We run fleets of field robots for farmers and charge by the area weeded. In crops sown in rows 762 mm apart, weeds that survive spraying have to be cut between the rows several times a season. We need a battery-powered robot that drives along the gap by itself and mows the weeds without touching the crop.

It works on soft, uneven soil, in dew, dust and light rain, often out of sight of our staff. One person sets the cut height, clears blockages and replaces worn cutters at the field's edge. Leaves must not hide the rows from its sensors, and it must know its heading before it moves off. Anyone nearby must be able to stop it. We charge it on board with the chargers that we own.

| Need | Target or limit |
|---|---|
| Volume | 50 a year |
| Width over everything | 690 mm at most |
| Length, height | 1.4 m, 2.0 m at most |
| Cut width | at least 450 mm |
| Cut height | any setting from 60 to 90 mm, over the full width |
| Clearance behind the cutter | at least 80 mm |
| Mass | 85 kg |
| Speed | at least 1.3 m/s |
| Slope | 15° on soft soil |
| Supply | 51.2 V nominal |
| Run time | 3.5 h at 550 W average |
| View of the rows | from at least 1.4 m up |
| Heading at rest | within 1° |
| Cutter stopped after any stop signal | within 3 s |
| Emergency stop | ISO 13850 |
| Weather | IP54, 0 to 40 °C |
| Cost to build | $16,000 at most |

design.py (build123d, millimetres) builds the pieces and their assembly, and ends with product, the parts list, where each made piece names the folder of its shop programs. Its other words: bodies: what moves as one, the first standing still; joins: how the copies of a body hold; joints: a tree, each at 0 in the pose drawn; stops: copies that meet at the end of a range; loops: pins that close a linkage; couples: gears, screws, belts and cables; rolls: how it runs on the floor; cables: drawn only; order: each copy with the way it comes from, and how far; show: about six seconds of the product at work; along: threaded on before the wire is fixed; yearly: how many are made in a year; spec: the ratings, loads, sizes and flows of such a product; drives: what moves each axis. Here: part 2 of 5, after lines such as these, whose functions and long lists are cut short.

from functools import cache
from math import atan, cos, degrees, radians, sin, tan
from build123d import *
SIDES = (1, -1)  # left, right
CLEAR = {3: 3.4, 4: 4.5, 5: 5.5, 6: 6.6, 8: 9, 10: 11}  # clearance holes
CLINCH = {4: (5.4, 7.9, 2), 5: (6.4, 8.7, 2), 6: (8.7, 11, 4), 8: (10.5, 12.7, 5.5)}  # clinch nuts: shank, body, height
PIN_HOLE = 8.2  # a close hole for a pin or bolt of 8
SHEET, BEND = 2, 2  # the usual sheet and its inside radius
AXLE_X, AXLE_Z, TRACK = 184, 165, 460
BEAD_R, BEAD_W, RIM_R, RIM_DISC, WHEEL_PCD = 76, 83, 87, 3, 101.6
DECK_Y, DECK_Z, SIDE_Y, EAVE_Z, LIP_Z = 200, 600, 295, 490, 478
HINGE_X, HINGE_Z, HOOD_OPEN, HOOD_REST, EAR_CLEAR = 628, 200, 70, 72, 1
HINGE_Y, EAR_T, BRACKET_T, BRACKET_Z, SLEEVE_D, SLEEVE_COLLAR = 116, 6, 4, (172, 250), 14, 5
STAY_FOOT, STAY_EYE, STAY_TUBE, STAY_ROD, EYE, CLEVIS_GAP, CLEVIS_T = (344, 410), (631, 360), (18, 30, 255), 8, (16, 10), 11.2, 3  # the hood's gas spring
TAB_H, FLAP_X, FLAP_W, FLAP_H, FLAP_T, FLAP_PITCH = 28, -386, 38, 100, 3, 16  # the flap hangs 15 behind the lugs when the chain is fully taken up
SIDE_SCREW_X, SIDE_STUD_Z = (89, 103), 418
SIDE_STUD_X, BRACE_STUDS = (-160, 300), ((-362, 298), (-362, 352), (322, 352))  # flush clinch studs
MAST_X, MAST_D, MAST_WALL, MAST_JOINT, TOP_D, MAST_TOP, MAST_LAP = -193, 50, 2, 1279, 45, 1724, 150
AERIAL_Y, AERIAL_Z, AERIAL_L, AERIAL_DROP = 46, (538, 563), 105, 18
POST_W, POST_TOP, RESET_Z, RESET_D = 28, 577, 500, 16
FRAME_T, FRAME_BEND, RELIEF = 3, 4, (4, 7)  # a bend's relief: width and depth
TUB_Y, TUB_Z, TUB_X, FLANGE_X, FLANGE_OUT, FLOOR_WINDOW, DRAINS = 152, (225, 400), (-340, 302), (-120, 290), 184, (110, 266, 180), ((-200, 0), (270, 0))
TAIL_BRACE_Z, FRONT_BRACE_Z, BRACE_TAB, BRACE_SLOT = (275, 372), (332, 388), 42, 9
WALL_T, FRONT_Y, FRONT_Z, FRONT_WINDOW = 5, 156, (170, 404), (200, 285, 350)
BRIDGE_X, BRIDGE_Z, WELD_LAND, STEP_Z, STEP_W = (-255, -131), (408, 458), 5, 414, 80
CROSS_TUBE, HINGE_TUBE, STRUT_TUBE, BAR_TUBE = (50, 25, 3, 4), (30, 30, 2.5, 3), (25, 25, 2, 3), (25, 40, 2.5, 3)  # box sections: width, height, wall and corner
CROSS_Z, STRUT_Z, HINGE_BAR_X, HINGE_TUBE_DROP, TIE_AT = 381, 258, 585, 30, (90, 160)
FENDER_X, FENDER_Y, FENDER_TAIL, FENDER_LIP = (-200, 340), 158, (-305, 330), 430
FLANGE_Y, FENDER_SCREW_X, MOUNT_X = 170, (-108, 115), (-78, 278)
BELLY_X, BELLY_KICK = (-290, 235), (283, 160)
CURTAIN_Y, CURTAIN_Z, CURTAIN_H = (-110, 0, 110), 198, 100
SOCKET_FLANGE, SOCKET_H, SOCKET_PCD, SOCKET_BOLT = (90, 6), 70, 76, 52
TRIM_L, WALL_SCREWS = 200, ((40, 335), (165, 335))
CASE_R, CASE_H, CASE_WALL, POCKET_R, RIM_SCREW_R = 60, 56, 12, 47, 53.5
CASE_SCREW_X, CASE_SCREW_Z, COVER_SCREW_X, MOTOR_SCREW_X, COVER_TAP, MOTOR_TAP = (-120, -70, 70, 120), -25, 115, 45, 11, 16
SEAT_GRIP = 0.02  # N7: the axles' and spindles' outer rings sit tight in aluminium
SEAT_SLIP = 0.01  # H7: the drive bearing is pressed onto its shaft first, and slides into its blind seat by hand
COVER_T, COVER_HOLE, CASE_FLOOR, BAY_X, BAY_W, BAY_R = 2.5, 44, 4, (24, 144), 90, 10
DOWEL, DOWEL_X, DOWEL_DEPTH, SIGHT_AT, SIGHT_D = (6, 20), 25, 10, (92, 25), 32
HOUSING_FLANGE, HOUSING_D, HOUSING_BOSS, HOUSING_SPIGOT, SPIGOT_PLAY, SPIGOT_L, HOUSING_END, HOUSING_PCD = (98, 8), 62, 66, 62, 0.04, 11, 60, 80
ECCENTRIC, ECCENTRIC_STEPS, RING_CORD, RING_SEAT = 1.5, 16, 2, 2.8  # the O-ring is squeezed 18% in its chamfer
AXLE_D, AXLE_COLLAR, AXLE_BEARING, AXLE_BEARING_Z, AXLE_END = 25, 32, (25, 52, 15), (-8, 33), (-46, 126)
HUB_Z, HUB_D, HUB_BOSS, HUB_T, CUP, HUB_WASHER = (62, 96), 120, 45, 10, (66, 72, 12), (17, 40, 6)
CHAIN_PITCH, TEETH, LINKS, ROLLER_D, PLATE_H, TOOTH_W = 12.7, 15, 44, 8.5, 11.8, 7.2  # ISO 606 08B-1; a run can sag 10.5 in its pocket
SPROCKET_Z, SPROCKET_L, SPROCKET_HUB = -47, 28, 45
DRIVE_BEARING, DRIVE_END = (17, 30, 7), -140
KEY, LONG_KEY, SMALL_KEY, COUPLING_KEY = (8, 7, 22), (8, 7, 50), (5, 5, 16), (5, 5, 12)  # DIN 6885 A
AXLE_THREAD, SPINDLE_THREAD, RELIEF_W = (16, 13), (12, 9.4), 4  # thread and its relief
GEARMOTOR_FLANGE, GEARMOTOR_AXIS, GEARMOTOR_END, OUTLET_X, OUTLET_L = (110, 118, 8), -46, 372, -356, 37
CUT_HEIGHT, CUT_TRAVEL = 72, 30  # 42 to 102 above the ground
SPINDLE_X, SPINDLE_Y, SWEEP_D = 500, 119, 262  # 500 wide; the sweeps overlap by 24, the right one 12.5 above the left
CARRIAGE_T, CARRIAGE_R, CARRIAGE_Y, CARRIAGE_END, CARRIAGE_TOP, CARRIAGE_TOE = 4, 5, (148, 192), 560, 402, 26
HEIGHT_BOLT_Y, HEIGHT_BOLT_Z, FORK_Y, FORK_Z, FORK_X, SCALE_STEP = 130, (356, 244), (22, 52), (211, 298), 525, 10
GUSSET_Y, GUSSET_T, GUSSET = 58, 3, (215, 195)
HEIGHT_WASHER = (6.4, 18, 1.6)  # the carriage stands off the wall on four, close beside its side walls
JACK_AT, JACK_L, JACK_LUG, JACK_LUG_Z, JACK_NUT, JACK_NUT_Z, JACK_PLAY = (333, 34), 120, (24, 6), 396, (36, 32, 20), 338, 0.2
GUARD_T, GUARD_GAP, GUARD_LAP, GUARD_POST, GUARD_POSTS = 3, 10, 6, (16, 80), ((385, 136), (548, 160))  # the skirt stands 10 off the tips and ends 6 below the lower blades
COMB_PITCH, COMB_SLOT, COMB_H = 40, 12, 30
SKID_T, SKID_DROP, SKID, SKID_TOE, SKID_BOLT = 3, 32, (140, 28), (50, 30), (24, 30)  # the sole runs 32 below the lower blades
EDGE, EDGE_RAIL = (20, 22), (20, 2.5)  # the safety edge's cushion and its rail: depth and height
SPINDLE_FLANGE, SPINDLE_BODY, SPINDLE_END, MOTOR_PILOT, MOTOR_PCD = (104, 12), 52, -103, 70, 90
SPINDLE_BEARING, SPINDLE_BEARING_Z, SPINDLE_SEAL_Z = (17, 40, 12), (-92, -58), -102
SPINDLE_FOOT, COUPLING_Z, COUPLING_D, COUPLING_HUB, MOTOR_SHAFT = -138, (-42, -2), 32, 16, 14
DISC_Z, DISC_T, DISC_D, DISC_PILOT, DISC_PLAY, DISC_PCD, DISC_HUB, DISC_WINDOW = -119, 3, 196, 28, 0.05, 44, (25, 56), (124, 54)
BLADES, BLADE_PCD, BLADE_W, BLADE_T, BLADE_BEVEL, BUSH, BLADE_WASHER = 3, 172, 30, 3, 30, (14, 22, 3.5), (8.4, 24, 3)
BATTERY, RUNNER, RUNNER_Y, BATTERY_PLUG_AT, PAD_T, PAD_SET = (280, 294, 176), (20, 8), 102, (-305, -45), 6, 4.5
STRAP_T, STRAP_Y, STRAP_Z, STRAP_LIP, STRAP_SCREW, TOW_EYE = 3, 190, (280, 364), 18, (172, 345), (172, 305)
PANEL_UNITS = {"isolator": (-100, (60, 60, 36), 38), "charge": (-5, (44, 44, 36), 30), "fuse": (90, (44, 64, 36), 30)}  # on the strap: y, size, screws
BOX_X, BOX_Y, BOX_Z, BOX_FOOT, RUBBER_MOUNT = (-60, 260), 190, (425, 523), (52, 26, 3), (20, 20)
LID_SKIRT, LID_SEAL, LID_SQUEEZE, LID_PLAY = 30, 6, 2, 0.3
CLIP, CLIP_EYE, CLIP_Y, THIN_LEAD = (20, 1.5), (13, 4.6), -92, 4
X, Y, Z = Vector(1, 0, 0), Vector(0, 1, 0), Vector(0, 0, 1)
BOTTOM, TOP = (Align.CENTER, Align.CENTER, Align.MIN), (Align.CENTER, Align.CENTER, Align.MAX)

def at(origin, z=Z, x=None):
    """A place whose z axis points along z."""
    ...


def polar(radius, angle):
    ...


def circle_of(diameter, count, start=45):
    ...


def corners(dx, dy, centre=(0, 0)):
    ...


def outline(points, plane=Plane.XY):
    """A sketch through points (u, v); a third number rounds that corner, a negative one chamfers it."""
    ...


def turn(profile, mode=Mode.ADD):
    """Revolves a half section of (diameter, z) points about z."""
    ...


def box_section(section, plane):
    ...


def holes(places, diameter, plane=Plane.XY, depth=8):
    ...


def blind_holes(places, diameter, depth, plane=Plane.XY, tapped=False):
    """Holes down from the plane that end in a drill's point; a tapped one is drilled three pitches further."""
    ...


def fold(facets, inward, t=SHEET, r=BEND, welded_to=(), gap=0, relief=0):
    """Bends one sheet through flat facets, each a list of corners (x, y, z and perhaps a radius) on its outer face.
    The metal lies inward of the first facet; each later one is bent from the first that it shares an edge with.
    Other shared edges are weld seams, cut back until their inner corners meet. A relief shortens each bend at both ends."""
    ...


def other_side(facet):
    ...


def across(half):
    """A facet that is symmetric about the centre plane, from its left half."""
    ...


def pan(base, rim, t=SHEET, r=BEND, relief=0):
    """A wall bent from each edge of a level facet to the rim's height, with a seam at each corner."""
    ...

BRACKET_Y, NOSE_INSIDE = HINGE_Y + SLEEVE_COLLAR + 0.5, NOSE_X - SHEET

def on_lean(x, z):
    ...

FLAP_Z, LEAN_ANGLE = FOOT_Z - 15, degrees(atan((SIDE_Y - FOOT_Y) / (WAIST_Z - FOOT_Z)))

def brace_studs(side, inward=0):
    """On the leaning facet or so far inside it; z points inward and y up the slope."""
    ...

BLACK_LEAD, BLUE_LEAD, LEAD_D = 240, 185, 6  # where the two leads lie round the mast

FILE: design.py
def make_mast_tie():
    """Round the upper mast and the camera's lead."""
    with BuildSketch() as bundle:
        Circle(TOP_D / 2)
        Polygon((0, 0), polar(TOP_D / 2 - 0.1, 140), polar(TOP_D / 2 + LEAD_D + 1, 175), polar(TOP_D / 2 + LEAD_D + 1, 185), polar(TOP_D / 2 - 0.1, 220), align=None)
    return tie_round(bundle.sketch)


def tie_round(bundle):
    with BuildPart() as tie:
        with BuildSketch():
            offset(bundle, 1.2)
            add(bundle, mode=Mode.SUBTRACT)
        extrude(amount=2.4, both=True)
    return tie.part


AERIAL_STUD, AERIAL_BASE = (8, 0.75, 10), 14


def make_radio_aerial():
    """z = 0 is the post's face; the rod droops toward -x at its knuckle."""
    d, _, length = AERIAL_STUD
    with BuildPart() as aerial:
        turn([(0, -length), (d, -length, -0.5), (d, 0), (12, 0), (12, AERIAL_BASE + 3, 2), (0, AERIAL_BASE + 3)])
        with Locations(Pos(0, 0, AERIAL_BASE) * Rot(0, -AERIAL_DROP, 0)):
            Cone(4.5, 3, AERIAL_L, align=BOTTOM)
    return aerial.part


RESET_L = 28


def make_reset_button():
    """z = 0 is the post's face; its stroke is left out."""
    with BuildPart() as button:
        turn([(0, -RESET_L), (14, -RESET_L), (14, -12), (RESET_D, -12), (RESET_D, 0), (21, 0), (21, 5, -1), (15, 5), (15, 4), (0, 4)])
    return button.part


def make_stop_body():
    """22 mm emergency stop with two break contacts; z = 0 is the panel's face."""
    with BuildPart() as body:
        turn([(0, -45), (20, -45), (20, -14), (22, -14), (22, 0), (30, 0), (30, 5, -1), (24, 5), (24, 22), (14.2, 22), (14.2, 8), (0, 8)])
    return body.part


def make_stop_button():
    with BuildPart() as button:
        turn([(0, 12), (14, 12), (14, 26), (36, 28), (40, 30), (40, 38, 4), (0, 40)])
    return button.part


# ---------------------------------------------------------------- frame: one aluminium weldment
FLOOR_Z, FRONT_X, FENDER_Z, INSIDE_Y = TUB_Z[0] + FRAME_T, TUB_X[1] + WALL_T, TUB_Z[1] + SHEET, TUB_Y - FRAME_T
FLOOR, SHELF = Plane.XY.offset(FLOOR_Z), Plane.XY.offset(BRIDGE_Z[1])
CASE_HOLES = [(x, s * (TUB_Y + CASE_SCREW_Z)) for s in SIDES for x in CASE_SCREW_X]
SOCKET_HOLES = [(MAST_X + x, y) for x, y in circle_of(SOCKET_PCD, 4)]
FLANGE_HOLES = [(x, s * FLANGE_Y) for s in SIDES for x in (*FENDER_SCREW_X, *MOUNT_X)]
STRAP_HOLES, EYE_HOLES = ([(s * y, z) for s in SIDES] for y, z in (STRAP_SCREW, TOW_EYE))
CARRIAGE_HOLES = [(s * HEIGHT_BOLT_Y, z) for z in HEIGHT_BOLT_Z for s in SIDES]


def brace(x, heights, way):
    """Folded out from an end of the tub's wall, with a tab that lies inside the side panel."""
    ends = [(x, on_lean(x, z)[1] - SHEET / cos(radians(LEAN_ANGLE)), z) for z in heights]
    return [*[(x, TUB_Y, z) for z in heights[::-1]], *ends], [*ends[::-1], *[(x + way * BRACE_TAB, y, z, 6) for _, y, z in ends]]


def make_tub():
    (tail, front), low, high, (slit, deep) = TUB_X, TUB_Z[0], TUB_Z[1] - FRAME_T, RELIEF
    (aft, fore), (aft_low, aft_high), (fore_low, fore_high) = (tail + FRAME_T, front - FRAME_T), TAIL_BRACE_Z, FRONT_BRACE_Z
    ear, ear_top = (BRIDGE_X[0] - WELD_LAND, BRIDGE_X[1] + WELD_LAND), BRIDGE_Z[1] + WELD_LAND
    wall = [(x, TUB_Y, z, *r) for x, z, *r in [
        (tail, low), (front, low), (front, fore_low - slit), (fore - deep, fore_low - slit, 1.5), (fore - deep, fore_low, 1.5), (fore, fore_low), (fore, fore_high), (FLANGE_X[1], fore_high, 2), (FLANGE_X[1], high),
        (FLANGE_X[0], high), (FLANGE_X[0], high - deep - 2, 2.5), (ear[1], high - deep - 2, 2.5), (ear[1], ear_top, 4), (ear[0], ear_top, 4), (ear[0], TUB_Z[1], 15), (aft + 15, aft_high, 15),
        (aft, aft_high), (aft, aft_low), (aft + deep, aft_low, 1.5), (aft + deep, aft_low - slit, 1.5), (tail, aft_low - slit, 2)]]
    flange = [*[(x, TUB_Y, high) for x in FLANGE_X[::-1]], *[(x, FLANGE_OUT, high, 4) for x in FLANGE_X]]
    left = [wall, flange, *brace(aft, TAIL_BRACE_Z, -1), *brace(fore, FRONT_BRACE_Z, 1)]
    with BuildPart() as tub:
        fold([across(wall[:2]), *left, *map(other_side, left)], Z, FRAME_T, FRAME_BEND)
        with BuildSketch(FLOOR):  # lets the fan's air out
            with Locations((FLOOR_WINDOW[0], 0)):
                RectangleRounded(*FLOOR_WINDOW[1:], 20)
        extrude(amount=-FRAME_T, mode=Mode.SUBTRACT)
        holes(CASE_HOLES, CLEAR[8], FLOOR)
        holes(DRAINS, 10, FLOOR)
        holes(FLANGE_HOLES, CLINCH[6][0], Plane.XY.offset(high))
        holes(WALL_SCREWS, CLEAR[6], Plane.XZ, TUB_Y + 1)
        holes(STRAP_HOLES, CLINCH[6][0], Plane.YZ.offset(tail))
        holes(EYE_HOLES, CLINCH[8][0], Plane.YZ.offset(tail))
        with BuildSketch(*[Plane(p) for s in SIDES for p in brace_studs(s)]):  # slots, so that the panel goes on square to its band
            SlotCenterPoint((0, BRACE_SLOT / 2), (0, 0), CLEAR[5])
        extrude(amount=SHEET + FRAME_T + 1, mode=Mode.SUBTRACT)
    return tub.part


def make_front_wall():
    """The cut height is read against its window's upper edge."""
    width, sill, lintel = FRONT_WINDOW
    with BuildPart() as wall:
        with BuildSketch(Plane.YZ.offset(TUB_X[1])):
            with Locations((0, sum(FRONT_Z) / 2)):
                RectangleRounded(2 * FRONT_Y, FRONT_Z[1] - FRONT_Z[0], 5)
            with Locations((0, (sill + lintel) / 2)):
                RectangleRounded(width, lintel - sill, 15, mode=Mode.SUBTRACT)
        extrude(amount=WALL_T)
        face = Plane.YZ.offset(FRONT_X)
        holes(CARRIAGE_HOLES, CLINCH[6][0], face)
        holes([(y, CURTAIN_Z) for y in CURTAIN_Y], 5, face)
    return wall.part


def make_rear_wall():
    """The mast bridge: a channel that joins the tub's walls over the battery."""
    low, high = BRIDGE_Z
    with BuildPart() as bridge:
        fold([across([(x, INSIDE_Y, high) for x in BRIDGE_X]), *[across([(x, INSIDE_Y, high), (x, INSIDE_Y, low)]) for x in BRIDGE_X]], -Z, FRAME_T, FRAME_BEND)
        holes([(MAST_X, 0)], MAST_D + 2, SHELF)
        holes(SOCKET_HOLES, CLINCH[6][0], SHELF)
    return bridge.part


def make_mast_step():
    """Lies between the bridge's webs and holds the mast's foot."""
    with BuildPart() as step:
        with BuildSketch():
            Rectangle(BRIDGE_X[1] - BRIDGE_X[0] - 2 * FRAME_T, STEP_W)
            Circle(MAST_D / 2 + 0.3, mode=Mode.SUBTRACT)
        extrude(amount=FRAME_T)
    return step.part


def make_aerial_post():
    """Holds the radio aerials and the reset button in the open tail."""
    foot = BRIDGE_Z[0] + 12
    with BuildPart() as post:
        with BuildSketch():
            with Locations((0, (foot + POST_TOP) / 2)):
                RectangleRounded(POST_W, POST_TOP - foot, 4)
        extrude(amount=FRAME_T)
        holes([(0, z) for z in AERIAL_Z], PIN_HOLE)
        holes([(0, RESET_Z)], RESET_D + 0.3)
    return post.part


HINGE_BOOM_L = (HINGE_BAR_X - FRONT_X) / cos(radians(HINGE_TUBE_DROP))
HINGE_BAR_Z = CROSS_Z - HINGE_BOOM_L * sin(radians(HINGE_TUBE_DROP))
BOOM_RISE = HINGE_TUBE[1] / 2 / cos(radians(HINGE_TUBE_DROP))  # from its axis straight up to its face
STRUT_L = (CROSS_Z - BOOM_RISE - STRUT_Z) / tan(radians(HINGE_TUBE_DROP))


def cross_tube(section, half_length):
    with BuildPart() as tube:
        extrude(box_section(section, Plane.XZ), amount=half_length, both=True)
    return tube.part


def make_cross_member():
    """Behind the front wall, it carries the pull of the boom and of the upper height bolts out to the tub's walls."""
    return cross_tube(CROSS_TUBE, INSIDE_Y)


def make_hinge_bar():
    return cross_tube(BAR_TUBE, HINGE_Y - EAR_T)


def make_hinge_strut():
    """Makes a triangle with the boom, so that a push on the nose goes into the tub's floor."""
    size = STRUT_TUBE[1]
    mitre = size / tan(radians(HINGE_TUBE_DROP))
    with BuildPart() as strut:
        extrude(box_section(STRUT_TUBE, Plane.YZ), amount=STRUT_L + mitre)
        extrude(outline([(0, -size), (STRUT_L + mitre, -size), (STRUT_L - mitre, size), (0, size)], Plane.XZ), amount=size, both=True, mode=Mode.INTERSECT)
    return strut.part


def make_jack_lug():
    """From the jack screw's axis."""
    (width, thickness), root = JACK_LUG, FRONT_X - JACK_AT[0]
    with BuildPart() as lug:
        extrude(outline([(root, -width / 2), (15, -width / 2, 8), (15, width / 2, 8), (root, width / 2)]), amount=thickness)
        holes([(0, 0)], 10.3)
    return lug.part


def make_hinge_boom():
    """Along x; it slopes down between the cutter motors, and its mitres stand upright."""
    size, mitre = HINGE_TUBE[1], HINGE_TUBE[1] * tan(radians(HINGE_TUBE_DROP))
    with BuildPart() as boom:
        extrude(box_section(HINGE_TUBE, Plane.YZ.offset(-size)), amount=HINGE_BOOM_L + 2 * size)
        extrude(outline([(mitre, -size), (HINGE_BOOM_L + mitre, -size), (HINGE_BOOM_L - mitre, size), (-mitre, size)], Plane.XZ), amount=size, both=True, mode=Mode.INTERSECT)
    return boom.part


def make_hinge_ear():
    """Closes an end of the hinge bar and carries a pivot; the hood rests on its heel, just past open, while the gas spring is changed."""
    rear, front, top, bottom, reach = HINGE_BAR_X - 4, HINGE_BAR_X + BAR_TUBE[0] + 4, HINGE_BAR_Z + BAR_TUBE[1] / 2 + 4, HINGE_BAR_Z - BAR_TUBE[1] / 2 - 4, 15
    touch = Vector(HINGE_X, HINGE_Z) + Vector(polar(NOSE_INSIDE - BRACKET_T - HINGE_X, -HOOD_REST))
    heel = touch + Vector(polar(30, -HOOD_REST - 90))
    toe = touch - Vector(polar(EAR_CLEAR, -HOOD_REST))  # the hinge bracket's web swings clear of it
    with BuildPart() as ear:
        extrude(outline([(rear, top, 4), (rear, bottom, 4), (heel.X, heel.Y, 2), (toe.X, toe.Y), (HINGE_X + reach, HINGE_Z - 10, 8), (HINGE_X + reach, HINGE_Z + 8, 15), (front, top, 4)]), amount=EAR_T)
        holes([(HINGE_X, HINGE_Z)], CLEAR[8])
    return ear.part


def make_stay_lug():
    """Two stand on the boom and hold the gas spring's foot."""
    def on_boom(x):
        return x, CROSS_Z + BOOM_RISE - (x - FRONT_X) * tan(radians(HINGE_TUBE_DROP))

    x, z = STAY_FOOT
    with BuildPart() as lug:
        extrude(outline([on_boom(x - 18), on_boom(x + 26), (x + 11, z + 12, 10), (x - 14, z + 12, 10)]), amount=CLEVIS_T)
        holes([STAY_FOOT], PIN_HOLE)
    return lug.part


def make_cable_tie():
    """Round the hinge boom and the three leads on its right side."""
    width, height, _, corner = HINGE_TUBE
    side = -width / 2 - THIN_LEAD - 0.6
    with BuildSketch() as bundle:
        RectangleRounded(width, height, corner)
        Polygon((corner - width / 2, height / 2), (side, CLIP_EYE[0] / 2), (side, -CLIP_EYE[0] / 2), (corner - width / 2, -height / 2), align=None)
    return tie_round(bundle.sketch)


SLEEVE_L = SLEEVE_COLLAR + BRACKET_T + 1
SLEEVE_PROFILE = [(PIN_HOLE, 0), (24, 0, -0.3), (24, SLEEVE_COLLAR, -0.3), (SLEEVE_D, SLEEVE_COLLAR), (SLEEVE_D, SLEEVE_L, -0.3), (PIN_HOLE, SLEEVE_L)]


def make_hinge_sleeve():
    with BuildPart() as sleeve:
        turn(SLEEVE_PROFILE)
    return sleeve.part


@cache
def make_left_fender():
    """Roofs the wheels and carries the side panel."""
    (rear, front), y, z = FENDER_X, SIDE_Y - SHEET, TUB_Z[1]
    roof = [(rear, FENDER_Y, z), (front, FENDER_Y, z, 5), (front, y, z), (rear + 18, y, z), (rear + 18, y - 25, z), (rear, y - 40, z)]
    lip = [roof[2], roof[3], (rear + 18, y, FENDER_LIP, 4), (front, y, FENDER_LIP, 4)]
    tail = [roof[0], roof[5], (FENDER_TAIL[0], y - 55, FENDER_TAIL[1], 8), (FENDER_TAIL[0], FENDER_Y, FENDER_TAIL[1], 8)]
    with BuildPart() as fender:
        fold([roof, lip, tail], Z)
        holes([(x, FLANGE_Y) for x in (*FENDER_SCREW_X, *MOUNT_X)], CLEAR[6], Plane.XY.offset(z))
        holes([(x, SIDE_STUD_Z) for x in SIDE_STUD_X + SIDE_SCREW_X], CLEAR[5], Plane.XZ.offset(-y))
    return fender.part


def make_right_fender():
    return mirror(make_left_fender(), Plane.XZ)


BELLY_Z = AXLE_Z - CASE_R - SHEET


def make_belly_plate():
    floor = across([(BELLY_X[0], TUB_Y - 50, BELLY_Z, 10), (-AXLE_X, TUB_Y - 4, BELLY_Z, 10), (BELLY_X[1], TUB_Y - 4, BELLY_Z)])
    kick = across([(BELLY_X[1], TUB_Y - 4, BELLY_Z), (BELLY_KICK[0], TUB_Y - 4, BELLY_KICK[1], 8)])
    with BuildPart() as belly:
        fold([floor, kick], Z)
        holes(CASE_HOLES, CLEAR[8], Plane.XY.offset(BELLY_Z))
    return belly.part


def make_debris_flap():
    with BuildPart() as flap:
        with BuildSketch():
            with Locations((0, 14 - CURTAIN_H / 2)):
                RectangleRounded(2 * TUB_Y - 4, CURTAIN_H, 8)
            with Locations(*[(y, 0) for y in CURTAIN_Y]):
                Circle(CLEAR[5] / 2, mode=Mode.SUBTRACT)
        extrude(amount=FLAP_T)
    return flap.part


def make_debris_strip():
    with BuildPart() as strip:
        with BuildSketch():
            RectangleRounded(2 * TUB_Y - 14, 20, 3)
            with Locations(*[(y, 0) for y in CURTAIN_Y]):
                Circle(CLEAR[5] / 2, mode=Mode.SUBTRACT)
        extrude(amount=SHEET)
    return strip.part


# ---------------------------------------------------------------- wheel drives: x along the case, y down, z outward
COVER_Z = -CASE_H - COVER_T  # case, cover and gearmotor meet metal to metal, on liquid flange sealant
CASE_BORES = [(s * (AXLE_X + ECCENTRIC), 0) for s in SIDES]
HOUSING_HOLES = [(x + u, v) for x, _ in CASE_BORES for u, v in circle_of(HOUSING_PCD, 4)]
MOTOR_HOLES, DOWEL_HOLES, SIGHT_HOLES = corners(MOTOR_SCREW_X, RIM_SCREW_R), [(s * DOWEL_X, s * RIM_SCREW_R) for s in SIDES], [(s * SIGHT_AT[0], SIGHT_AT[1]) for s in SIDES]
COVER_HOLES = corners(COVER_SCREW_X, RIM_SCREW_R) + [(s * (AXLE_X + u), v) for s in SIDES for u, v in [polar(RIM_SCREW_R, a) for a in range(-90, 91, 45)]]
PITCH_R = CHAIN_PITCH / 2 / sin(radians(180 / TEETH))
BEARING_RELIEF = (25, 1)
AXLE_SEAT, SPINDLE_SEAT = (bearing[1] - SEAT_GRIP for bearing in (AXLE_BEARING, SPINDLE_BEARING))
DRIVE_SEAT = DRIVE_BEARING[1] + SEAT_SLIP


def make_chain_case():
    rim = Plane((0, 0, -CASE_H), x_dir=X, z_dir=-Z)
    with BuildPart() as case:
        with BuildSketch():
            SlotCenterToCenter(2 * AXLE_X, 2 * CASE_R)
        extrude(amount=-CASE_H)
        with BuildSketch(Plane.XY.offset(-CASE_WALL)):
            SlotCenterToCenter(2 * AXLE_X, 2 * POCKET_R)
        extrude(amount=-CASE_H, mode=Mode.SUBTRACT)
        with BuildSketch(Plane.XY.offset(-CASE_FLOOR)):
            with Locations(*[(s * sum(BAY_X) / 2, 0) for s in SIDES]):
                RectangleRounded(BAY_X[1] - BAY_X[0], BAY_W, BAY_R)
        extrude(amount=-CASE_WALL, mode=Mode.SUBTRACT)
        with Locations(*CASE_BORES):
            CounterSinkHole(HOUSING_SPIGOT / 2, HOUSING_SPIGOT / 2 + RING_SEAT, CASE_WALL + 1, 90)
        holes(HOUSING_HOLES, 8, depth=CASE_WALL + 1)
        holes([(0, 0)], DRIVE_SEAT, Plane.XY.offset(-CASE_WALL), DRIVE_BEARING[2])
        holes([(0, 0)], BEARING_RELIEF[0], Plane.XY.offset(-CASE_WALL), DRIVE_BEARING[2] + BEARING_RELIEF[1])
        blind_holes(COVER_HOLES, 5, COVER_TAP, rim, tapped=True)
        blind_holes(MOTOR_HOLES, 6, MOTOR_TAP, rim, tapped=True)
        blind_holes([(x, -y) for x, y in DOWEL_HOLES], DOWEL[0], DOWEL_DEPTH + 1, rim)
        holes([(x, CASE_SCREW_Z) for x in CASE_SCREW_X], 8, Plane.XZ, CASE_R + 1)
    return case.part


def make_chain_cover():
    """A chain's slack is felt, and it is oiled, through the hole at the middle of its lower run."""
    with BuildPart() as cover:
        with BuildSketch():
            SlotCenterToCenter(2 * AXLE_X, 2 * CASE_R - 1)
            Circle(COVER_HOLE / 2, mode=Mode.SUBTRACT)
        extrude(amount=COVER_T)
        holes(COVER_HOLES, CLEAR[5])
        holes(MOTOR_HOLES + DOWEL_HOLES, CLEAR[6])
        holes(SIGHT_HOLES, SIGHT_D)
    return cover.part


def make_sight_plug():
    with BuildPart() as plug:
        turn([(0, -2), (SIGHT_D + 6, -2, 1), (SIGHT_D + 6, 0), (SIGHT_D, 0), (SIGHT_D, COVER_T), (SIGHT_D + 1.6, COVER_T), (SIGHT_D - 1, COVER_T + 2), (SIGHT_D - 5, COVER_T + 2), (SIGHT_D - 5, 0), (0, 0)])
    return plug.part


AXLE_CLIP_Z = AXLE_BEARING_Z[1] + AXLE_BEARING[2]
AXLE_CLIP, SPINDLE_CLIP = (55, 2, 46), (42.5, 1.75, 35.5)  # DIN 472: groove, thickness, clear bore


def clip_groove(bore, z, clip):
    return [(bore, z + clip[1] + 0.15), (clip[0], z + clip[1] + 0.15), (clip[0], z), (bore, z)]


HOUSING_PROFILE = [(44, -SPIGOT_L), (HOUSING_BOSS, -SPIGOT_L), (HOUSING_BOSS, 0), (HOUSING_FLANGE[0], 0, -0.5), (*HOUSING_FLANGE, -0.5), (HOUSING_D, HOUSING_FLANGE[1]),
                   (HOUSING_D, HOUSING_END, -1), (AXLE_SEAT, HOUSING_END, -0.8), *clip_groove(AXLE_SEAT, AXLE_CLIP_Z, AXLE_CLIP), (AXLE_SEAT, AXLE_BEARING_Z[0]), (44, AXLE_BEARING_Z[0])]


HOUSING_STEPS = [(ECCENTRIC + u, v) for u, v in circle_of(HOUSING_PCD, ECCENTRIC_STEPS)]


def make_bearing_housing():
    """Its spigot is eccentric: set round hole by hole, it moves the axle out by up to 3 in steps of 0.6 at most, which takes up 1% of chain wear."""
    with BuildPart() as housing:
        turn(HOUSING_PROFILE)
        with BuildSketch():
            Circle(HOUSING_FLANGE[0] / 2)
            with Locations((ECCENTRIC, 0)):
                Circle((HOUSING_SPIGOT - SPIGOT_PLAY) / 2, mode=Mode.SUBTRACT)
        extrude(amount=-SPIGOT_L, mode=Mode.SUBTRACT)
        chamfer(housing.faces().sort_by(Axis.Z)[0].outer_wire().edges(), 1)
        holes(HOUSING_STEPS, CLEAR[8], depth=CASE_WALL)
    return housing.part


def make_housing_ring():
    with BuildPart() as ring:
        Torus((HOUSING_SPIGOT + RING_CORD) / 2, RING_CORD / 2)
    return ring.part


def key_depth(key):
    return {8: 4, 5: 3}[key[0]]


def key_place(diameter, z, key):
    """The floor of a shaft's keyseat, on its +y side."""
    return Plane((0, diameter / 2 - key_depth(key), z), x_dir=Z, z_dir=Y)


def keyseat(diameter, z, key):
    with BuildSketch(key_place(diameter, z, key)) as seat:
        SlotOverall(key[2], key[0])
    extrude(seat.sketch, amount=key[1], mode=Mode.SUBTRACT)


def keyway_top(diameter, key):
    return diameter / 2 + key[1] - key_depth(key) + 0.3


def keyway(diameter, key):
    Box(key[0], keyway_top(diameter, key), 400, align=(Align.CENTER, Align.MIN, Align.CENTER), mode=Mode.SUBTRACT)


def thread_end(thread, shoulder, tip):
    """From a shoulder through the relief to the thread's chamfered tip."""
    (d, relief), start = thread, shoulder + (RELIEF_W if tip > shoulder else -RELIEF_W)
    return [(relief, shoulder), (relief, start), (d, start), (d, tip, (relief - d) / 2), (0, tip)]


SLIDE = AXLE_D - 0.03  # where a hub or sprocket slides on
SPROCKET_KEY_Z, HUB_KEY_Z, MOTOR_KEY_Z, AXLE_THREAD_Z = SPROCKET_Z + SPROCKET_L / 2 + 1, sum(HUB_Z) / 2 - 1, -100, HUB_Z[1] - 2
AXLE_PROFILE = [(0, AXLE_END[0]), (SLIDE, AXLE_END[0], -1), (SLIDE, AXLE_BEARING_Z[0] - 2), (AXLE_D, AXLE_BEARING_Z[0] - 1), (AXLE_D, AXLE_CLIP_Z), (AXLE_COLLAR, AXLE_CLIP_Z, -1), (AXLE_COLLAR, HUB_Z[0], -0.3), (SLIDE, HUB_Z[0]),
                (SLIDE, AXLE_THREAD_Z, -1), *thread_end(AXLE_THREAD, AXLE_THREAD_Z, AXLE_END[1])]
END_SCREW_DEPTH = 20


def make_axle():
    with BuildPart() as axle:
        turn(AXLE_PROFILE)
        blind_holes([(0, 0)], 8, END_SCREW_DEPTH, Plane((0, 0, AXLE_END[0]), z_dir=-Z), tapped=True)
        keyseat(AXLE_D, SPROCKET_KEY_Z, KEY)
        keyseat(AXLE_D, HUB_KEY_Z, KEY)
    return axle.part


DRIVE_PROFILE = [(0, DRIVE_END), (SLIDE, DRIVE_END, -1), (SLIDE, SPROCKET_Z + SPROCKET_L), (30, SPROCKET_Z + SPROCKET_L, -0.3), (30, -CASE_WALL - 1, -0.3), (21, -CASE_WALL - 1), (21, -CASE_WALL),
                 (DRIVE_BEARING[0], -CASE_WALL), (DRIVE_BEARING[0], DRIVE_BEARING[2] - CASE_WALL, -0.5), (0, DRIVE_BEARING[2] - CASE_WALL)]


def make_drive_shaft():
    with BuildPart() as shaft:
        turn(DRIVE_PROFILE)
        keyseat(AXLE_D, SPROCKET_KEY_Z, KEY)
        keyseat(AXLE_D, MOTOR_KEY_Z, LONG_KEY)
    return shaft.part


def tube_profile(bore, outside, length):
    return [(bore, 0, -0.3), (outside, 0, -0.3), (outside, length, -0.3), (bore, length, -0.3)]


AXLE_SPACER = tube_profile(AXLE_D + 0.2, AXLE_COLLAR - 1, AXLE_BEARING_Z[1] - AXLE_BEARING_Z[0] - AXLE_BEARING[2])
SPROCKET_SPACER = tube_profile(AXLE_D + 0.2, AXLE_COLLAR - 1, AXLE_BEARING_Z[0] - SPROCKET_Z - SPROCKET_L)


def make_axle_spacer():
    with BuildPart() as spacer:
        turn(AXLE_SPACER)
    return spacer.part


def make_sprocket_spacer():
    with BuildPart() as spacer:
        turn(SPROCKET_SPACER)
    return spacer.part


WHEEL_Z = TRACK / 2 - TUB_Y
HUB_PROFILE = [(AXLE_D, HUB_Z[0], -0.5), (CUP[0], HUB_Z[0]), (CUP[0], HUB_Z[0] - CUP[2], -0.5), (CUP[1], HUB_Z[0] - CUP[2], -0.5), (CUP[1], WHEEL_Z - HUB_T), (HUB_D, WHEEL_Z - HUB_T, -0.5), (HUB_D, WHEEL_Z, -0.5),
               (HUB_BOSS, WHEEL_Z), (HUB_BOSS, HUB_Z[1], -1), (AXLE_D, HUB_Z[1], -0.5)]


def make_wheel_hub():
    """Its cup overhangs the bearing housing, so that stems can't wind into the seal."""
    with BuildPart() as hub:
        turn(HUB_PROFILE)
        keyway(AXLE_D, KEY)
        holes(circle_of(WHEEL_PCD, 4), 10, Plane.XY.offset(WHEEL_Z), HUB_T + 1)
    return hub.part


def sprocket(rows):
    tip = PITCH_R + 2.3
    with BuildSketch() as teeth:
        Circle(tip)
        with PolarLocations(PITCH_R, TEETH, 90):
            Circle(ROLLER_D / 2 + 0.1, mode=Mode.SUBTRACT)
            Polygon((-2, -3.8), (4, -6.7), (4, 6.7), (-2, 3.8), align=None, mode=Mode.SUBTRACT)
    with BuildPart() as wheel:
        Cylinder(SPROCKET_HUB / 2, SPROCKET_L, align=BOTTOM)
        for z in rows:
            extrude(Pos(0, 0, z) * teeth.sketch, amount=TOOTH_W)
        holes([(0, 0)], AXLE_D, depth=SPROCKET_L)
        keyway(AXLE_D, KEY)
    return wheel.part


def make_axle_sprocket():
    return sprocket([SPROCKET_L - TOOTH_W])


def make_drive_sprocket():
    return sprocket([0, SPROCKET_L - TOOTH_W])


def chain_pin(k):
    """Half a turn of the drive sprocket, a straight run, half a turn of the axle's sprocket, and back."""
    wrap, k, back = TEETH / 2, k % (LINKS / 2), k % LINKS >= LINKS / 2
    x, y = polar(PITCH_R, -90 - 180 * k / wrap) if k < wrap else (AXLE_X * (k - wrap) / (LINKS / 2 - wrap), PITCH_R)
    return (AXLE_X - x, -y) if back else (x, y)


def make_chain():
    pins, gap = [Vector(chain_pin(k)) for k in range(LINKS + 1)], 7.8
    with BuildPart() as chain:
        with Locations(*pins[:-1]):
            Cylinder(ROLLER_D / 2, gap)
        for layer in (0, 1):  # inner plates, then outer plates
            with BuildSketch(mode=Mode.PRIVATE) as plates:
                for a, b in zip(pins[layer::2], pins[layer + 1::2]):
                    SlotCenterPoint(tuple((a + b) / 2)[:2], tuple(b)[:2], PLATE_H)
            for s in SIDES:
                extrude(Pos(0, 0, s * (gap / 2 + 1.6 * layer)) * plates.sketch, amount=1.6, dir=Z * s)
        with Locations(*pins[:-1]):
            Cylinder(2.2, 17)
    return chain.part


def make_gearmotor():
    """z = 0 is its flange; bevel head, planetary stages, motor and brake can follow along -x."""
    axis = Plane((0, 0, GEARMOTOR_AXIS), x_dir=Y, z_dir=-X)
    with BuildPart() as case:
        with BuildSketch():
            RectangleRounded(*GEARMOTOR_FLANGE[:2], 6)
        extrude(amount=-GEARMOTOR_FLANGE[2])
        with BuildSketch():
            RectangleRounded(84, 84, 8)
        extrude(amount=-88)
        with BuildSketch(axis.offset(40)):
            Circle(37)
        extrude(amount=105)
        extrude(outline([(-40, -40, -9), (40, -40, -9), (40, 40, -9), (-40, 40, -9)], axis.offset(145)), amount=145)
        with BuildSketch(axis.offset(290)):
            Circle(30)
        extrude(amount=GEARMOTOR_END - 290)
        fillet(case.edges().group_by(Axis.X)[0], 5)
        with Locations((OUTLET_X, 0, GEARMOTOR_AXIS)):  # the lead leaves on the flange's side, below the battery's way out
            Cylinder(8, OUTLET_L, align=BOTTOM)
        with BuildSketch(axis.offset(GEARMOTOR_END)):  # the brake's hand release
            SlotOverall(34, 10)
        extrude(amount=10)
        holes([(0, 0)], 40.4, depth=100)
        holes(MOTOR_HOLES, CLEAR[6], depth=10)
        holes(DOWEL_HOLES, DOWEL[0] + 0.03, depth=10)
    return case.part


def make_gearmotor_output():
    with BuildPart() as quill:
        turn([(AXLE_D, 0, -0.8), (40, 0), (40, -88), (AXLE_D, -88)])
        keyway(AXLE_D, KEY)
    return quill.part


# ---------------------------------------------------------------- cutter
BLADE_Z = DISC_Z - BLADE_WASHER[2] - BUSH[2]
CARRIAGE_Z = CUT_HEIGHT - BLADE_Z
CARRIAGE_X, DECK_UNDER = FRONT_X + HEIGHT_WASHER[2], CARRIAGE_Z - CARRIAGE_T
SPINDLES, POST_HOLES = [(SPINDLE_X, s * SPINDLE_Y) for s in SIDES], [(x, s * y) for s in SIDES for x, y in GUARD_POSTS]
MOTOR_BOLTS = circle_of(MOTOR_PCD, 4)


def make_cutter_carriage():
    """A tray with welded corners, whose sides brace its back to the top; the back is forked round the hinge boom, and one edge of the fork is notched as a scale of the cut height."""
    (back_y, front_y), (narrow, wide), (crotch, step), z = CARRIAGE_Y, FORK_Y, FORK_Z, DECK_UNDER
    heel, toe, knee = (CARRIAGE_X, back_y, z), (CARRIAGE_END, front_y, z), (CARRIAGE_X, back_y, CARRIAGE_TOP)
    deck = across([heel, toe, (CARRIAGE_END, narrow, z, 6), (FORK_X, narrow, z, 8)])
    back = across([heel, knee, (CARRIAGE_X, wide, CARRIAGE_TOP, 3), (CARRIAGE_X, wide, step, 8), (CARRIAGE_X, narrow, step, 5), (CARRIAGE_X, narrow, crotch, 4)])
    side = [heel, toe, (*toe[:2], z + CARRIAGE_TOE, 6), knee]
    with BuildPart() as carriage:
        fold([deck, back, side, other_side(side)], Z, CARRIAGE_T, CARRIAGE_R, gap=0.3)
        top = Plane.XY.offset(CARRIAGE_Z)
        holes(SPINDLES, SPINDLE_BODY + 0.5, top)
        holes([(x + u, y + v) for x, y in SPINDLES for u, v in MOTOR_BOLTS], CLEAR[6], top)
        holes(POST_HOLES, CLEAR[8], top)
        with BuildSketch(Plane.YZ.offset(CARRIAGE_X)):  # the slots' ends meet the bolts at the ends of the travel
            with Locations(*CARRIAGE_HOLES):
                SlotOverall(2 * CUT_TRAVEL + 6, CLEAR[6], rotation=90)
            with Locations((-wide, FRONT_WINDOW[2])), GridLocations(1, SCALE_STEP, 1, 2 * CUT_TRAVEL // SCALE_STEP + 1):
                RegularPolygon(2, 4)
        extrude(amount=CARRIAGE_T, mode=Mode.SUBTRACT)
    return carriage.part


JACK_NUT_Y, JACK_SCREW_X, JACK_TAP = GUSSET_Y - GUSSET_T / 2 - JACK_AT[1], (-11, 11), 20  # from the jack screw's axis


def make_carriage_gusset():
    """From the carriage's inner corner."""
    length, height = GUSSET
    with BuildPart() as gusset:
        extrude(outline([(0, 0, -9), (length, 0), (length, 15, 5), (20, height, 10), (0, height)]), amount=GUSSET_T)
        holes([(58, 58)], 70)
        holes([(JACK_AT[0] + x - CARRIAGE_X - CARRIAGE_T, JACK_NUT_Z - CARRIAGE_Z) for x in JACK_SCREW_X], CLEAR[5])
    return gusset.part

def make_jack_nut():
    length, width, height = JACK_NUT
    with BuildPart() as nut:
        with Locations((0, JACK_NUT_Y - width / 2, 0)):
            Box(length, width, height)
        holes([(0, 0)], 10, depth=height)
        blind_holes([(x, 0) for x in JACK_SCREW_X], 5, JACK_TAP, Plane((0, JACK_NUT_Y, 0), x_dir=X, z_dir=Y), tapped=True)
    return nut.part


def make_jack_screw():
    """Star knob on a long stud; it carries the carriage while the four height bolts are slack."""
    with BuildPart() as screw:
        turn([(0, -JACK_L), (10, -JACK_L, -1), (10, 0), (20, 0), (20, 34), (50, 34, 3), (50, 48, 4), (0, 48)])
        holes(circle_of(58, 6), 18, Plane.XY.offset(41))
    return screw.part


GUARD_R, GUARD_Z = SWEEP_D / 2 + GUARD_GAP + GUARD_T, (CUT_HEIGHT - GUARD_LAP, DECK_UNDER - GUARD_POST[1])
FACET = 30  # the skirt turns so far at each seam
SKID_BOLTS = [(SPINDLE_X + s * SKID_BOLT[0], GUARD_Z[0] + SKID_BOLT[1]) for s in SIDES]


def round_the_sweeps(distance, corners_a_side=180 // FACET):
    """Corners of an outline so far from the spindles, from the left side forward and round to the right."""
    left = [polar(distance / cos(radians(FACET / 2)), FACET * (k + 0.5)) for k in range(corners_a_side)]
    return [(SPINDLE_X + x, s * (SPINDLE_Y + y)) for s in SIDES for x, y in left[::-s]]


RAIL_SCREWS = [(SPINDLE_X + x, s * (SPINDLE_Y + y)) for s in SIDES for x, y in (polar(GUARD_R - EDGE_RAIL[0] + 3, 2 * FACET), (GUARD_R - EDGE_RAIL[0] + 3, -30))]


def make_cutter_guard():
    """Encloses both sweeps to below the blades. Its front is a comb that lets stems in and keeps feet out."""
    low, high = GUARD_Z
    slot, mouth = COMB_SLOT / 2, COMB_PITCH / 2 - 5
    notch = [(-mouth, -1), (mouth, -1), (slot, 10), (slot, COMB_H, 5), (-slot, COMB_H, 5), (-slot, 10)]
    front = [Pos(SPINDLE_X, COMB_PITCH * (k - 3)) for k in range(7)]
    flanks = [Pos(SPINDLE_X, s * SPINDLE_Y) * Rot(0, 0, s * FACET) * Pos(0, k * COMB_PITCH / 2) for s in SIDES for k in SIDES]
    with BuildPart() as guard:
        pan([(x, y, high) for x, y in round_the_sweeps(GUARD_R)], low, GUARD_T, FRAME_BEND, relief=GUARD_T / 2)
        for place in front + flanks:
            extrude(outline(notch, Plane(place * at((GUARD_R, 0, low), X))), amount=-GUARD_T, mode=Mode.SUBTRACT)
        roof = Plane.XY.offset(high)
        holes(SPINDLES, SPINDLE_BODY + 3, roof)
        holes(POST_HOLES, CLEAR[8], roof)
        holes(RAIL_SCREWS, CLEAR[5], roof, GUARD_T)
        holes(SKID_BOLTS, CLEAR[6], Plane.XZ, SPINDLE_Y + GUARD_R + 1)
    return guard.part


POST_TAP = 16


def make_guard_post():
    flats, length = GUARD_POST
    with BuildPart() as post:
        hexagon(flats, length)
        holes([(0, 0)], 8, depth=POST_TAP)
        holes([(0, 0)], 8, Plane.XY.offset(length), POST_TAP)
    return post.part


def make_skid():
    """Meets a ridge before the blades do, either way. y runs out from the guard's skirt, z up from the sole."""
    (length, width), (toe, rise), top = SKID, polar(*SKID_TOE), SKID_DROP - GUARD_LAP + SKID_BOLT[1]
    sole = [(-length / 2, 0, 0), (length / 2, 0, 0), (length / 2, width, 0), (-length / 2, width, 0)]
    web = [*sole[:2], (SKID_BOLT[0] + 10, 0, top + 10, 8), (-SKID_BOLT[0] - 10, 0, top + 10, 8)]
    toes = [[(s * length / 2, 0, 0), (s * length / 2, width, 0), (s * (length / 2 + toe), width, rise, 8), (s * (length / 2 + toe), 0, rise, 8)] for s in SIDES]
    with BuildPart() as skid:
        fold([sole, web, *toes], Z, SKID_T, 6)
        holes([(s * SKID_BOLT[0], top) for s in SIDES], CLEAR[6], Plane.XZ)
        holes([(0, 36)], 26, Plane.XZ)
    return skid.part


def make_safety_edge():
    """A hollow rubber cushion on a rail, round the guard's front; it stands proud of the nose. Its inside is left out."""
    def band(inner, outer):
        return [*round_the_sweeps(GUARD_R + outer, 3), *round_the_sweeps(GUARD_R + inner, 3)[::-1]]

    depth, height = EDGE
    with BuildPart() as edge:
        extrude(outline(band(0, depth), Plane.XY.offset(GUARD_Z[1] - height / 2)), amount=height)
        fillet([e for e in edge.edges().filter_by(Plane.XY) if all(any((Vector(p) - Vector(v.X, v.Y)).length < 0.1 for p in band(0, depth)[:6]) for v in e.vertices())], 8)
        extrude(outline(band(-EDGE_RAIL[0] - 3, 1), Plane.XY.offset(GUARD_Z[1])), amount=EDGE_RAIL[1])
        holes(RAIL_SCREWS, CLEAR[5], Plane.XY.offset(GUARD_Z[1]))
    return edge.part


SPINDLE_CLIP_Z = SPINDLE_BEARING_Z[1] + SPINDLE_BEARING[2]
SPINDLE_HOUSING_PROFILE = [(SPINDLE_SEAT, SPINDLE_END, -0.8), (SPINDLE_BODY, SPINDLE_END, -1), (SPINDLE_BODY, 0), (SPINDLE_FLANGE[0], 0, -0.5), (*SPINDLE_FLANGE, -0.5), (MOTOR_PILOT, SPINDLE_FLANGE[1], -0.5),
                           (MOTOR_PILOT, SPINDLE_FLANGE[1] - 3.5), (43, SPINDLE_FLANGE[1] - 3.5, -0.5), (43, SPINDLE_CLIP_Z + 8), (SPINDLE_SEAT, SPINDLE_CLIP_Z + 5), *clip_groove(SPINDLE_SEAT, SPINDLE_CLIP_Z, SPINDLE_CLIP),
                           (SPINDLE_SEAT, SPINDLE_BEARING_Z[0]), (33, SPINDLE_BEARING_Z[0]), (33, SPINDLE_SEAL_Z + 7), (SPINDLE_SEAT, SPINDLE_SEAL_Z + 7)]


def make_spindle_housing():
    """Takes an 80 mm motor flange: pilot 70, four holes on 90."""
    with BuildPart() as housing:
        turn(SPINDLE_HOUSING_PROFILE)
        holes(MOTOR_BOLTS, CLEAR[6], depth=SPINDLE_FLANGE[1])
    return housing.part


DISC_KEY_Z, COUPLING_KEY_Z, MOTOR_SHAFT_KEY_Z, SPINDLE_THREAD_Z = (SPINDLE_BEARING_Z[0] + DISC_Z) / 2 + 1, COUPLING_Z[0] + COUPLING_HUB / 2, COUPLING_Z[1] - COUPLING_HUB / 2, DISC_Z + 2
SPIDER_Z = (COUPLING_Z[0] + COUPLING_HUB, COUPLING_Z[1] - COUPLING_HUB)  # both shafts end at the spider
SPINDLE_PROFILE = [*thread_end(SPINDLE_THREAD, SPINDLE_THREAD_Z, SPINDLE_FOOT)[::-1], (SPINDLE_BEARING[0] - 0.03, SPINDLE_THREAD_Z, -0.8), (SPINDLE_BEARING[0] - 0.03, SPINDLE_BEARING_Z[0] - 2),
                   (SPINDLE_BEARING[0], SPINDLE_BEARING_Z[0] - 1), (SPINDLE_BEARING[0], SPINDLE_CLIP_Z), (22, SPINDLE_CLIP_Z, -0.3), (22, COUPLING_Z[0], -0.3), (MOTOR_SHAFT - 0.02, COUPLING_Z[0]), (MOTOR_SHAFT - 0.02, SPIDER_Z[0], -0.5), (0, SPIDER_Z[0])]


def make_spindle():
    with BuildPart() as spindle:
        turn(SPINDLE_PROFILE)
        keyseat(SPINDLE_BEARING[0], DISC_KEY_Z, SMALL_KEY)
        keyseat(MOTOR_SHAFT, COUPLING_KEY_Z, COUPLING_KEY)
    return spindle.part


SPINDLE_SPACER = tube_profile(SPINDLE_BEARING[0] + 0.2, 23, SPINDLE_BEARING_Z[1] - SPINDLE_BEARING_Z[0] - SPINDLE_BEARING[2])


def make_spindle_spacer():
    with BuildPart() as spacer:
        turn(SPINDLE_SPACER)
    return spacer.part


DISC_FACE, SLINGER_Z = DISC_Z + DISC_T, SPINDLE_END - 1
DISC_HUB_PROFILE = [(SPINDLE_BEARING[0], DISC_Z, -0.5), (DISC_PILOT, DISC_Z, -0.5), (DISC_PILOT, DISC_FACE), (DISC_HUB[1], DISC_FACE, -0.5), (DISC_HUB[1], SLINGER_Z, -0.5),
                    (DISC_HUB[0], SLINGER_Z), (DISC_HUB[0], SPINDLE_BEARING_Z[0], -0.5), (SPINDLE_BEARING[0], SPINDLE_BEARING_Z[0])]
DISC_SCREWS, BLADE_PINS = circle_of(DISC_PCD, 3, 30), circle_of(BLADE_PCD, BLADES, 0)


def make_disc_hub():
    """Its sleeve runs in the lip seal, and its flange slings debris off the housing's end."""
    with BuildPart() as hub:
        turn(DISC_HUB_PROFILE)
        keyway(SPINDLE_BEARING[0], SMALL_KEY)
        holes(DISC_SCREWS, 6, Plane.XY.offset(DISC_FACE), SLINGER_Z - DISC_FACE + 1)
    return hub.part


def make_cutter_disc():
    """Balanced with its hub and a set of blades that are matched by weight. The left disc has its blades below, the right one above."""
    with BuildPart() as disc:
        Cylinder(DISC_D / 2, DISC_T, align=BOTTOM)
        holes([(0, 0)], DISC_PILOT + DISC_PLAY)
        holes(DISC_SCREWS, CLEAR[6])
        holes(BLADE_PINS, PIN_HOLE)
        holes(circle_of(DISC_WINDOW[0], BLADES, 60), DISC_WINDOW[1])
    return disc.part


BLADE_L = (SWEEP_D - BLADE_PCD) / 2
BLADE_LAND = 0.3  # left blunt against stones


def make_blade():
    """Ground on both edges, so that it serves either disc; its tip is an arc about the pin, so that no swing reaches further."""
    with BuildPart() as blade:
        extrude(outline([(-15, -BLADE_W / 2, 8), (BLADE_L + 1, -BLADE_W / 2), (BLADE_L + 1, BLADE_W / 2), (-15, BLADE_W / 2, 8)]), amount=BLADE_T)
        Cylinder(BLADE_L, BLADE_T, align=BOTTOM, mode=Mode.INTERSECT)
        holes([(0, 0)], BUSH[0] + 0.3)
        run = BLADE_T / tan(radians(BLADE_BEVEL))
        for s in SIDES:
            extrude(outline([(s * BLADE_W / 2, BLADE_LAND), (s * BLADE_W / 2, BLADE_T + BLADE_LAND), (s * (BLADE_W / 2 - run), BLADE_T + BLADE_LAND)], Plane.YZ), amount=BLADE_L, both=True, mode=Mode.SUBTRACT)
    return blade.part


BUSH_PROFILE = [(PIN_HOLE, -2), (BUSH[1], -2, -0.3), (BUSH[1], 0), (BUSH[0], 0), (BUSH[0], BUSH[2], -0.3), (PIN_HOLE, BUSH[2])]


def make_blade_bush():
    with BuildPart() as bush:
        turn(BUSH_PROFILE)
    return bush.part


MOTOR_H = 112


def make_cutter_motor():
    with BuildPart() as motor:
        extrude(outline([(-40, -40, 6), (40, -40, 6), (40, 40, 6), (-40, 40, 6)]), amount=10)
        turn([(0, -3), (MOTOR_PILOT - 0.03, -3, -0.5), (MOTOR_PILOT - 0.03, 1), (76, 1), (76, MOTOR_H - 22), (72, MOTOR_H - 22), (72, MOTOR_H, 4), (0, MOTOR_H)])
        with Locations((0, 0, MOTOR_H)):
            Cylinder(8, 8, align=BOTTOM)
        holes([(0, 0)], MOTOR_SHAFT + 0.4, depth=40)
        holes(MOTOR_BOLTS, CLEAR[6], depth=10)
    return motor.part


def make_cutter_motor_shaft():
    with BuildPart() as shaft:
        turn([(0, 39.8), (MOTOR_SHAFT, 39.8), (MOTOR_SHAFT, -30, -0.5), (0, -30)])
        keyseat(MOTOR_SHAFT, MOTOR_SHAFT_KEY_Z - SPINDLE_FLANGE[1], COUPLING_KEY)
    return shaft.part


JAW_ANGLE, SPIDER_CORE = 60, 15


def sector(angle, width):
    return outline([(0, 0), polar(COUPLING_D, angle - width / 2), polar(COUPLING_D, angle + width / 2)])


def make_jaw_coupling():
    """One of a coupling's two hubs; each is set on its shaft before the motor is lowered."""
    with BuildPart() as hub:
        for angle in (45, 225):
            extrude(sector(angle, JAW_ANGLE), amount=COUPLING_HUB + SPIDER_Z[1] - SPIDER_Z[0] - 1)
        Cylinder(COUPLING_D / 2, 2 * COUPLING_HUB, align=BOTTOM, mode=Mode.INTERSECT)
        holes([(0, 0)], SPIDER_CORE + 4, depth=2 * COUPLING_HUB)
        turn([(MOTOR_SHAFT, 0, -0.5), (COUPLING_D, 0, -0.5), (COUPLING_D, COUPLING_HUB), (MOTOR_SHAFT, COUPLING_HUB)])
        keyway(MOTOR_SHAFT, COUPLING_KEY)
        holes([(0, COUPLING_HUB / 2)], 4, Plane.XZ.offset(COUPLING_D / 2), COUPLING_D / 2)
    return hub.part


def make_coupling_spider():
    thickness = SPIDER_Z[1] - SPIDER_Z[0]
    with BuildPart() as spider:
        for angle in range(0, 360, 90):
            extrude(sector(angle, 90 - JAW_ANGLE), amount=thickness)
        Cylinder(COUPLING_D / 2 - 0.5, thickness, align=BOTTOM, mode=Mode.INTERSECT)
        Cylinder(SPIDER_CORE / 2, thickness, align=BOTTOM)
        holes([(0, 0)], 10, depth=thickness)
    return spider.part


# ---------------------------------------------------------------- battery and electronics
BATTERY_X, BATTERY_TOP = TUB_X[0] + PAD_SET + BATTERY[0] / 2, FLOOR_Z + BATTERY[2]  # it slides in from the tail and squeezes a pad at each end
BATTERY_STOP_X, STRAP_MID, BATTERY_SOCKET = BATTERY_X + BATTERY[0] / 2 + PAD_SET, sum(STRAP_Z) / 2, 36
PANEL_HOLES = [(y + s * pitch, STRAP_MID) for y, _, pitch in PANEL_UNITS.values() for s in SIDES]


def channel(x, half_length, way, t):
    """Across the tub, with its back to the battery."""
    fold([across([(x, half_length, z) for z in STRAP_Z]), *[across([(x, half_length, z), (x + way * STRAP_LIP, half_length, z, 3)]) for z in STRAP_Z]], X * way, t, t + 1)


def make_battery_stop():
    with BuildPart() as stop:
        channel(BATTERY_STOP_X, INSIDE_Y, 1, SHEET)
    return stop.part


def make_battery_strap():
    """A steel bar that closes the tub's tail, takes the tow eyes, and carries the isolator, the charge socket and the main fuse."""
    back = Plane.YZ.offset(TUB_X[0])
    with BuildPart() as strap:
        channel(TUB_X[0], STRAP_Y, -1, STRAP_T)
        holes(STRAP_HOLES, CLEAR[6], back)
        holes(EYE_HOLES, CLEAR[8], back)
        holes(PANEL_HOLES, CLINCH[4][0], back)
    return strap.part


def pad(reliefs=()):
    with BuildPart() as foam:
        with BuildSketch():
            RectangleRounded(BATTERY[1] - 4, STRAP_Z[1] - STRAP_Z[0] - 12, 4)
        extrude(amount=PAD_T)
        if reliefs:
            holes(reliefs, 10)
    return foam.part


def make_battery_pad():
    return pad()


def make_strap_pad():
    return pad([(y, 0) for y, _ in PANEL_HOLES])


def make_battery():
    """It stands on two runners, clear of the case screws, and has a grip and its socket at the tail."""
    length, width, height = BATTERY
    with BuildPart() as pack:
        with BuildSketch(Plane.XY.offset(RUNNER[1])):
            RectangleRounded(length, width, 10)
        extrude(amount=height - RUNNER[1])
        fillet(pack.edges().group_by(Axis.Z)[-1], 4)
        with Locations(*[(0, s * RUNNER_Y) for s in SIDES]):
            Box(length - 10, *RUNNER, align=BOTTOM)
        with BuildSketch(Plane.YZ.offset(-length / 2)):
            with Locations((60, height - 22)):
                SlotOverall(110, 22)
        extrude(amount=20, mode=Mode.SUBTRACT)
        with Locations((BATTERY_PLUG_AT[0] - BATTERY_X, BATTERY_PLUG_AT[1], height)):
            Cylinder(BATTERY_SOCKET / 2, SOCKET_NOSE, align=BOTTOM)
    return pack.part


SOCKET_NOSE, SOCKET_COLLAR, SOCKET_BACK = 10, 3, 12


@cache
def make_socket(d):
    """Bulkhead socket; z = 0 is the wall's face. Its contacts and their key are left out."""
    with BuildPart() as socket:
        turn([(0, -SOCKET_BACK), (d, -SOCKET_BACK, -0.5), (d, SOCKET_COLLAR + SOCKET_NOSE, -0.5), (0, SOCKET_COLLAR + SOCKET_NOSE)])
        hexagon(d + 3, SOCKET_COLLAR)
    return socket.part


def plug_length(d):
    return 20 + d // 2


@cache
def make_plug(d):
    """Its ring screws over the socket's nose."""
    with BuildPart() as plug:
        turn([(d, 0), (d + 4, 0, -0.5), (d + 4, SOCKET_NOSE + 4, -0.5), (d + 1, SOCKET_NOSE + 4), (d - 1, plug_length(d), 2), (0, plug_length(d)), (0, SOCKET_NOSE + 0.5), (d, SOCKET_NOSE + 0.5)])
    return plug.part


EYE_SHANK = 13


def make_tow_eye():
    """DIN 580 M8."""
    with BuildPart() as eye:
        turn([(0, -EYE_SHANK), (8, -EYE_SHANK, -0.8), (8, 0), (20, 0), (20, 3), (12, 6), (0, 6)])
        with Locations(at((0, 0, 18.5), X)):
            Torus(14, 4)
    return eye.part


BOX_FLOOR, LID_Z = BOX_Z[0] + SHEET, BOX_Z[1] + LID_SEAL - LID_SQUEEZE + SHEET
